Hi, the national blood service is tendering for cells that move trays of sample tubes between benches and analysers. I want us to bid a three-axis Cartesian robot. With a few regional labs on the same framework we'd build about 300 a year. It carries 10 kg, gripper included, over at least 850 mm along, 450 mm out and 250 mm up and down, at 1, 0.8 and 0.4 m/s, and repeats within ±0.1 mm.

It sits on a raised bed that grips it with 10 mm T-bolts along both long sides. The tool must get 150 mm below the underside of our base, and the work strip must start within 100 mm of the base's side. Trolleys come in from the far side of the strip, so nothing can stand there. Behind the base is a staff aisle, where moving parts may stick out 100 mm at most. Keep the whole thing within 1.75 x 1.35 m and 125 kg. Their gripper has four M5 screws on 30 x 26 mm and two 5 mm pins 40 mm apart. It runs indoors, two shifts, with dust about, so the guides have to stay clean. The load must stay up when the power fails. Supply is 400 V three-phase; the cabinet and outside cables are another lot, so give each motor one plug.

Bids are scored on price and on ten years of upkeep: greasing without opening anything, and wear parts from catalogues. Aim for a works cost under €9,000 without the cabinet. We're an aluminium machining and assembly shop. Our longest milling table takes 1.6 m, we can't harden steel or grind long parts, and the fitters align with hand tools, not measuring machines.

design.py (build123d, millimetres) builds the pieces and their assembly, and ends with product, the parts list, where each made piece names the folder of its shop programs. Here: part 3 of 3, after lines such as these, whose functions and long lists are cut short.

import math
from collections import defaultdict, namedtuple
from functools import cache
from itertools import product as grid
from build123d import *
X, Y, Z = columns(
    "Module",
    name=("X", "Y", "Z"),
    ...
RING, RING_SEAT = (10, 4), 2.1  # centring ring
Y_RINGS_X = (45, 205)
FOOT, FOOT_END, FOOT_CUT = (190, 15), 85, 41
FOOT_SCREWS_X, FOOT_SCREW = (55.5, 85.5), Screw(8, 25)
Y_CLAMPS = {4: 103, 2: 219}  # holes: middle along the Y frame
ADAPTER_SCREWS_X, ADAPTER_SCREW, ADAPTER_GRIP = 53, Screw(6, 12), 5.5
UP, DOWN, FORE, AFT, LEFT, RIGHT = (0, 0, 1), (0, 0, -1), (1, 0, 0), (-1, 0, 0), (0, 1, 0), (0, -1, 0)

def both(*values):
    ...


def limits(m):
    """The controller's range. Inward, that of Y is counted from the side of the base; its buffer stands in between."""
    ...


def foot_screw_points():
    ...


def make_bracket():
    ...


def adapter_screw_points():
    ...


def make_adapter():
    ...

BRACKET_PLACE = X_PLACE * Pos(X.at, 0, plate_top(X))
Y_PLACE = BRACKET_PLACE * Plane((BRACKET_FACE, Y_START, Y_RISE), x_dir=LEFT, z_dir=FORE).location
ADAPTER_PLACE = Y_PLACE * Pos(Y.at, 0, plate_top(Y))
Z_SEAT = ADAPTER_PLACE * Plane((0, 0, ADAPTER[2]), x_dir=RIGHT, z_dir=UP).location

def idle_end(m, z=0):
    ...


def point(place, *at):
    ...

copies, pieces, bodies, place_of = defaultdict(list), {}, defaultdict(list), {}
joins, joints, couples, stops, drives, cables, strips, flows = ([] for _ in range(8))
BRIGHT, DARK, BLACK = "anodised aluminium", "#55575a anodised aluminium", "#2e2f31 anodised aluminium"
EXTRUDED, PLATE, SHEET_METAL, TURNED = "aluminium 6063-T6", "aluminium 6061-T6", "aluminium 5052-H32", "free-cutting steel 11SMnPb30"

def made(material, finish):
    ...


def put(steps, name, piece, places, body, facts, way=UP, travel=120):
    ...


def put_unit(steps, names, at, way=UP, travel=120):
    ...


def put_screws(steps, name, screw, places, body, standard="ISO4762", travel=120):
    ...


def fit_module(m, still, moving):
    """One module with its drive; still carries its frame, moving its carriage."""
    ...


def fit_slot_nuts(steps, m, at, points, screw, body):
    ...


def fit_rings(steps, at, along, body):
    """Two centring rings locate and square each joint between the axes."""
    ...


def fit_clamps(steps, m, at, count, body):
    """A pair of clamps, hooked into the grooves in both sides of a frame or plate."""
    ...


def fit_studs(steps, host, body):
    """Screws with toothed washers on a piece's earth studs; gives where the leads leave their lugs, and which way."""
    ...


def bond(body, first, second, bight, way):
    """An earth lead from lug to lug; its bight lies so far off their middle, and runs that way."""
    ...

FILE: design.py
def fit_robot():
    steps = fit_module(X, "base", "X carriage")
    bond("base", *fit_studs(steps, "X motor housing", "base"), *fit_studs(steps, "X frame", "base"), (54, 0, 0), LEFT)
    fit_slot_nuts(steps, X, BRACKET_PLACE, foot_screw_points(), FOOT_SCREW, "X carriage")
    fit_rings(steps, BRACKET_PLACE, both(X.rings_x), "X carriage")
    put(steps, "Bracket", make_bracket(), [BRACKET_PLACE], "X carriage", made(EXTRUDED, BRIGHT))
    put_screws(steps, "Foot screw", FOOT_SCREW, [BRACKET_PLACE * Pos(x, y, FOOT[1]) for x, y in foot_screw_points()], "X carriage", travel=240)
    foot, far_end = fit_studs(steps, "Bracket", "X carriage")
    fit_rings(steps, Y_PLACE, Y_RINGS_X, "X carriage")

    aside = fit_module(Y, "X carriage", "Y carriage")
    bond("X carriage", *fit_studs(aside, "Y motor housing", "X carriage"), foot, (5, 32, 0), DOWN)
    bond("X carriage", far_end, *fit_studs(aside, "Y frame", "X carriage"), (15, -7, -3), LEFT)
    steps.append({"group": "Y module", "steps": aside})
    steps.append({"put": ["@Y module"], "path": [[RING[1], 0, 0], [0, 0, 300]]})
    for count, middle in Y_CLAMPS.items():
        fit_clamps(steps, Y, Y_PLACE * Pos(middle, 0, 0), count, "X carriage")
    fit_slot_nuts(steps, Y, ADAPTER_PLACE, adapter_screw_points(), ADAPTER_SCREW, "Y carriage")
    fit_rings(steps, ADAPTER_PLACE, both(Y.rings_x), "Y carriage")
    put(steps, "Adapter", make_adapter(), [ADAPTER_PLACE], "Y carriage", made(PLATE, BRIGHT))
    put_screws(steps, "Adapter screw", ADAPTER_SCREW, [ADAPTER_PLACE * Pos(x, y, ADAPTER_GRIP) for x, y in adapter_screw_points()], "Y carriage")
    fit_studs(steps, "Adapter", "Y carriage")
    fit_rings(steps, Z_SEAT, both(Z.rings_x), "Y carriage")

    aside = fit_module(Z, "Z frame", "Y carriage")
    bond("Z frame", *fit_studs(aside, "Z motor housing", "Z frame"), *fit_studs(aside, "Z frame", "Z frame"), (0, 13, 20), DOWN)
    steps.append({"group": "Z module", "steps": aside})
    put_unit(steps, ["@Z module"], Z_SEAT)
    fit_clamps(steps, Z, Z_SEAT, 4, "Y carriage")
    return steps


if __name__ == "__main__":
    order = fit_robot()
    assembly = Compound(children=[
        *copies["X frame"],  # X frame
        *copies["X rail"],  # X rail
        *copies["X rail screw"],  # X rail screw
        *copies["X rail cap"],  # X rail cap
        *copies["X carriage"],  # X carriage
        *copies["X runner block"],  # X runner block
        *copies["X runner screw"],  # X runner screw
        *copies["X grease cup"],  # X grease cup
        *copies["Switching magnet"],  # Switching magnet
        *copies["X ball screw"],  # X ball screw
        *copies["X ball nut"],  # X ball nut
        *copies["X nut screw"],  # X nut screw
        *copies["X cover"],  # X cover
        *copies["X deflector"],  # X deflector
        *copies["X strip"],  # X strip
        *copies["Strip clamp"],  # Strip clamp
        *copies["Strip screw"],  # Strip screw
        *copies["X buffer"],  # X buffer
        *copies["X floating bearing inner ring"],  # X floating bearing inner ring
        *copies["X floating bearing outer ring"],  # X floating bearing outer ring
        *copies["X circlip"],  # X circlip
        *copies["X wave washer"],  # X wave washer
        *copies["X end cap"],  # X end cap
        *copies["X idle block"],  # X idle block
        *copies["X block screw"],  # X block screw
        *copies["X cover screw"],  # X cover screw
        *copies["X drive block"],  # X drive block
        *copies["X fixed bearing inner ring"],  # X fixed bearing inner ring
        *copies["X fixed bearing outer ring"],  # X fixed bearing outer ring
        *copies["X spacer ring"],  # X spacer ring
        *copies["X locknut"],  # X locknut
        *copies["X shim"],  # X shim
        *copies["X dowel"],  # X dowel
        *copies["O-ring"],  # O-ring
        *copies["X plate"],  # X plate
        *copies["X plate plug"],  # X plate plug
        *copies["Duct plug"],  # Duct plug
        *copies["Grease nipple"],  # Grease nipple
        *copies["X plate screw"],  # X plate screw
        *copies["X bearing cover"],  # X bearing cover
        *copies["X bearing screw"],  # X bearing screw
        *copies["X belt housing"],  # X belt housing
        *copies["X housing screw"],  # X housing screw
        *copies["X motor plate"],  # X motor plate
        *copies["X motor housing"],  # X motor housing
        *copies["X motor stator"],  # X motor stator
        *copies["X motor winding"],  # X motor winding
        *copies["X motor bearing"],  # X motor bearing
        *copies["X motor encoder board"],  # X motor encoder board
        *copies["X motor socket"],  # X motor socket
        *copies["X motor socket insert"],  # X motor socket insert
        *copies["X motor rotor"],  # X motor rotor
        *copies["X motor screw"],  # X motor screw
        *copies["X pulley"],  # X pulley
        *copies["X clamping unit"],  # X clamping unit
        *copies["X journal clamping unit"],  # X journal clamping unit
        *copies["X pulley flange"],  # X pulley flange
        *copies["X pulley spacer"],  # X pulley spacer
        *copies["X belt"],  # X belt
        *copies["Tension block"],  # Tension block
        *copies["Tension block screw"],  # Tension block screw
        *copies["Jack screw"],  # Jack screw
        *copies["X front cover"],  # X front cover
        *copies["X end cover"],  # X end cover
        *copies["X end cover screw"],  # X end cover screw
        *copies["Earth washer"],  # Earth washer
        *copies["Earth lug"],  # Earth lug
        *copies["Earth screw"],  # Earth screw
        *copies["X slot nut"],  # X slot nut
        *copies["Centring ring"],  # Centring ring
        *copies["Bracket"],  # Bracket
        *copies["Foot screw"],  # Foot screw
        *copies["Y frame"],  # Y frame
        *copies["Y rail"],  # Y rail
        *copies["Y rail screw"],  # Y rail screw
        *copies["Y rail cap"],  # Y rail cap
        *copies["Y carriage"],  # Y carriage
        *copies["Y runner block"],  # Y runner block
        *copies["Y runner screw"],  # Y runner screw
        *copies["Y grease cup"],  # Y grease cup
        *copies["Y ball screw"],  # Y ball screw
        *copies["Y ball nut"],  # Y ball nut
        *copies["Y nut screw"],  # Y nut screw
        *copies["Y cover"],  # Y cover
        *copies["Y deflector"],  # Y deflector
        *copies["Y strip"],  # Y strip
        *copies["Y buffer"],  # Y buffer
        *copies["Y floating bearing inner ring"],  # Y floating bearing inner ring
        *copies["Y floating bearing outer ring"],  # Y floating bearing outer ring
        *copies["Y circlip"],  # Y circlip
        *copies["Y wave washer"],  # Y wave washer
        *copies["Y end cap"],  # Y end cap
        *copies["Y idle block"],  # Y idle block
        *copies["Y block screw"],  # Y block screw
        *copies["Y cover screw"],  # Y cover screw
        *copies["Y drive block"],  # Y drive block
        *copies["Y stop sleeve"],  # Y stop sleeve
        *copies["Stop sleeve screw"],  # Stop sleeve screw
        *copies["Y fixed bearing inner ring"],  # Y fixed bearing inner ring
        *copies["Y fixed bearing outer ring"],  # Y fixed bearing outer ring
        *copies["Y spacer ring"],  # Y spacer ring
        *copies["Y locknut"],  # Y locknut
        *copies["Y shim"],  # Y shim
        *copies["Y dowel"],  # Y dowel
        *copies["Y plate"],  # Y plate
        *copies["Y plate plug"],  # Y plate plug
        *copies["Y plate screw"],  # Y plate screw
        *copies["Y bearing cover"],  # Y bearing cover
        *copies["Y bearing screw"],  # Y bearing screw
        *copies["Y belt housing"],  # Y belt housing
        *copies["Y housing screw"],  # Y housing screw
        *copies["Y motor plate"],  # Y motor plate
        *copies["Y motor housing"],  # Y motor housing
        *copies["Y motor stator"],  # Y motor stator
        *copies["Y motor winding"],  # Y motor winding
        *copies["Y motor bearing"],  # Y motor bearing
        *copies["Y motor encoder board"],  # Y motor encoder board
        *copies["Y motor socket"],  # Y motor socket
        *copies["Y motor socket insert"],  # Y motor socket insert
        *copies["Y motor rotor"],  # Y motor rotor
        *copies["Y motor screw"],  # Y motor screw
        *copies["Y pulley"],  # Y pulley
        *copies["Y clamping unit"],  # Y clamping unit
        *copies["Y journal clamping unit"],  # Y journal clamping unit
        *copies["Y pulley flange"],  # Y pulley flange
        *copies["Y belt"],  # Y belt
        *copies["Y front cover"],  # Y front cover
        *copies["Y end cover"],  # Y end cover
        *copies["Y end cover screw"],  # Y end cover screw
        *copies["Long clamp"],  # Long clamp
        *copies["Clamp screw"],  # Clamp screw
        *copies["Short clamp"],  # Short clamp
        *copies["Y slot nut"],  # Y slot nut
        *copies["Adapter"],  # Adapter
        *copies["Adapter screw"],  # Adapter screw
        *copies["Z frame"],  # Z frame
        *copies["Z rail"],  # Z rail
        *copies["Z rail screw"],  # Z rail screw
        *copies["Z carriage"],  # Z carriage
        *copies["Z runner block"],  # Z runner block
        *copies["Z runner screw"],  # Z runner screw
        *copies["Z grease cup"],  # Z grease cup
        *copies["Z ball screw"],  # Z ball screw
        *copies["Z ball nut"],  # Z ball nut
        *copies["Z nut screw"],  # Z nut screw
        *copies["Z cover"],  # Z cover
        *copies["Z deflector"],  # Z deflector
        *copies["Z strip"],  # Z strip
        *copies["Z buffer"],  # Z buffer
        *copies["Z floating bearing inner ring"],  # Z floating bearing inner ring
        *copies["Z floating bearing outer ring"],  # Z floating bearing outer ring
        *copies["Z circlip"],  # Z circlip
        *copies["Z wave washer"],  # Z wave washer
        *copies["Z end cap"],  # Z end cap
        *copies["Z idle block"],  # Z idle block
        *copies["Z block screw"],  # Z block screw
        *copies["Z cover screw"],  # Z cover screw
        *copies["Z drive block"],  # Z drive block
        *copies["Z fixed bearing inner ring"],  # Z fixed bearing inner ring
        *copies["Z fixed bearing outer ring"],  # Z fixed bearing outer ring
        *copies["Z spacer ring"],  # Z spacer ring
        *copies["Z locknut"],  # Z locknut
        *copies["Z shim"],  # Z shim
        *copies["Z dowel"],  # Z dowel
        *copies["Z plate"],  # Z plate
        *copies["Z plate plug"],  # Z plate plug
        *copies["Z plate screw"],  # Z plate screw
        *copies["Z flange"],  # Z flange
        *copies["Z flange screw"],  # Z flange screw
        *copies["Z coupling"],  # Z coupling
        *copies["Z motor housing"],  # Z motor housing
        *copies["Z motor stator"],  # Z motor stator
        *copies["Z motor winding"],  # Z motor winding
        *copies["Z motor bearing"],  # Z motor bearing
        *copies["Z motor encoder board"],  # Z motor encoder board
        *copies["Z motor socket"],  # Z motor socket
        *copies["Z motor socket insert"],  # Z motor socket insert
        *copies["Z motor brake"],  # Z motor brake
        *copies["Z motor rotor"],  # Z motor rotor
        *copies["Z motor screw"],  # Z motor screw
        *copies["Key hole plug"],  # Key hole plug
    ])

    product = {
        "name": "Three-axis cantilever Cartesian robot",
        "yearly": 300,
        "pieces": pieces,
        "bodies": bodies,
        "joins": joins,
        "joints": joints,
        "stops": stops,
        "couples": couples,
        "slings": strips,
        "drives": drives,
        "tools": [{"on": "Z idle block-1", "at": point(idle_end(Z), 0, 0, Z.idle_block), "payload_kg": 10}],
        # Supply, from the cabinet's main switch, fuses and three servo drives through one hybrid cable to each motor's socket:
        #   400 V three-phase: X winding 5 A (16 A peak), Y 3 A (13 A peak), Z 1.4 A (7 A peak), by the orange leads
        #   protective earth, by the green and yellow leads: each motor's housing; from the X motor the base frame, from the Y motor
        #     the bracket and the Y frame, from the Z motor the Z frame. The base and the adapter have a terminal each for a conductor of their own.
        #   12 V, 0.1 A and data, from each drive's encoder input: the encoder boards, by the grey leads
        #   24 V, 0.5 A, from the Z drive's brake output: the Z brake, by the red lead
        # Stop: the two-channel circuit of stop button and guard gives a stop of category 1 (EN 60204-1, SS1). The drives brake at peak torque
        #   into their resistor, X from full speed in 31 mm and 0.05 s, Y in 9 mm, Z in 3 mm; then the Z brake is set and the torque taken off.
        #   If the mains fail they brake the same way on the energy that the motors return; if a drive fails, its contactor shorts the windings.
        #   The drives watch the ends of each range on the absolute encoders (safely limited position) and trip the same stop there.
        # The hybrid cables, the adapter's earth conductor and their chains come with the cabinet; the chains' ends screw to the
        # bracket's slots, the adapter and the Z drive block
        "cables": cables,
        "order": order,  # every screw has a dry coat of medium thread locker, duct plugs and nipples one of sealant
        "show": [
            {"move": {"Z": limits(Z)[1]}, "seconds": 0.5},
            {"move": {"X": -420, "Y": 120}, "seconds": 1},
            {"move": {"Z": 0}, "seconds": 0.5},
            {"move": {"Z": limits(Z)[1]}, "seconds": 0.5},
            {"move": {"X": 420, "Y": -330}, "seconds": 1.5},
            {"move": {"Z": 0}, "seconds": 0.5},
            {"move": {"Z": limits(Z)[1]}, "seconds": 0.5},
            {"move": {"X": 0, "Y": 0}, "seconds": 1},
            {"move": {"Z": 0}, "seconds": 0.5},
        ],
        "stands": False,
        "mounted": ["X frame-1"],  # clamped by its side slots on a raised bed, since Z reaches below it
        "spec": {"grams": 110000, "volts": 400, "flows": flows},
    }
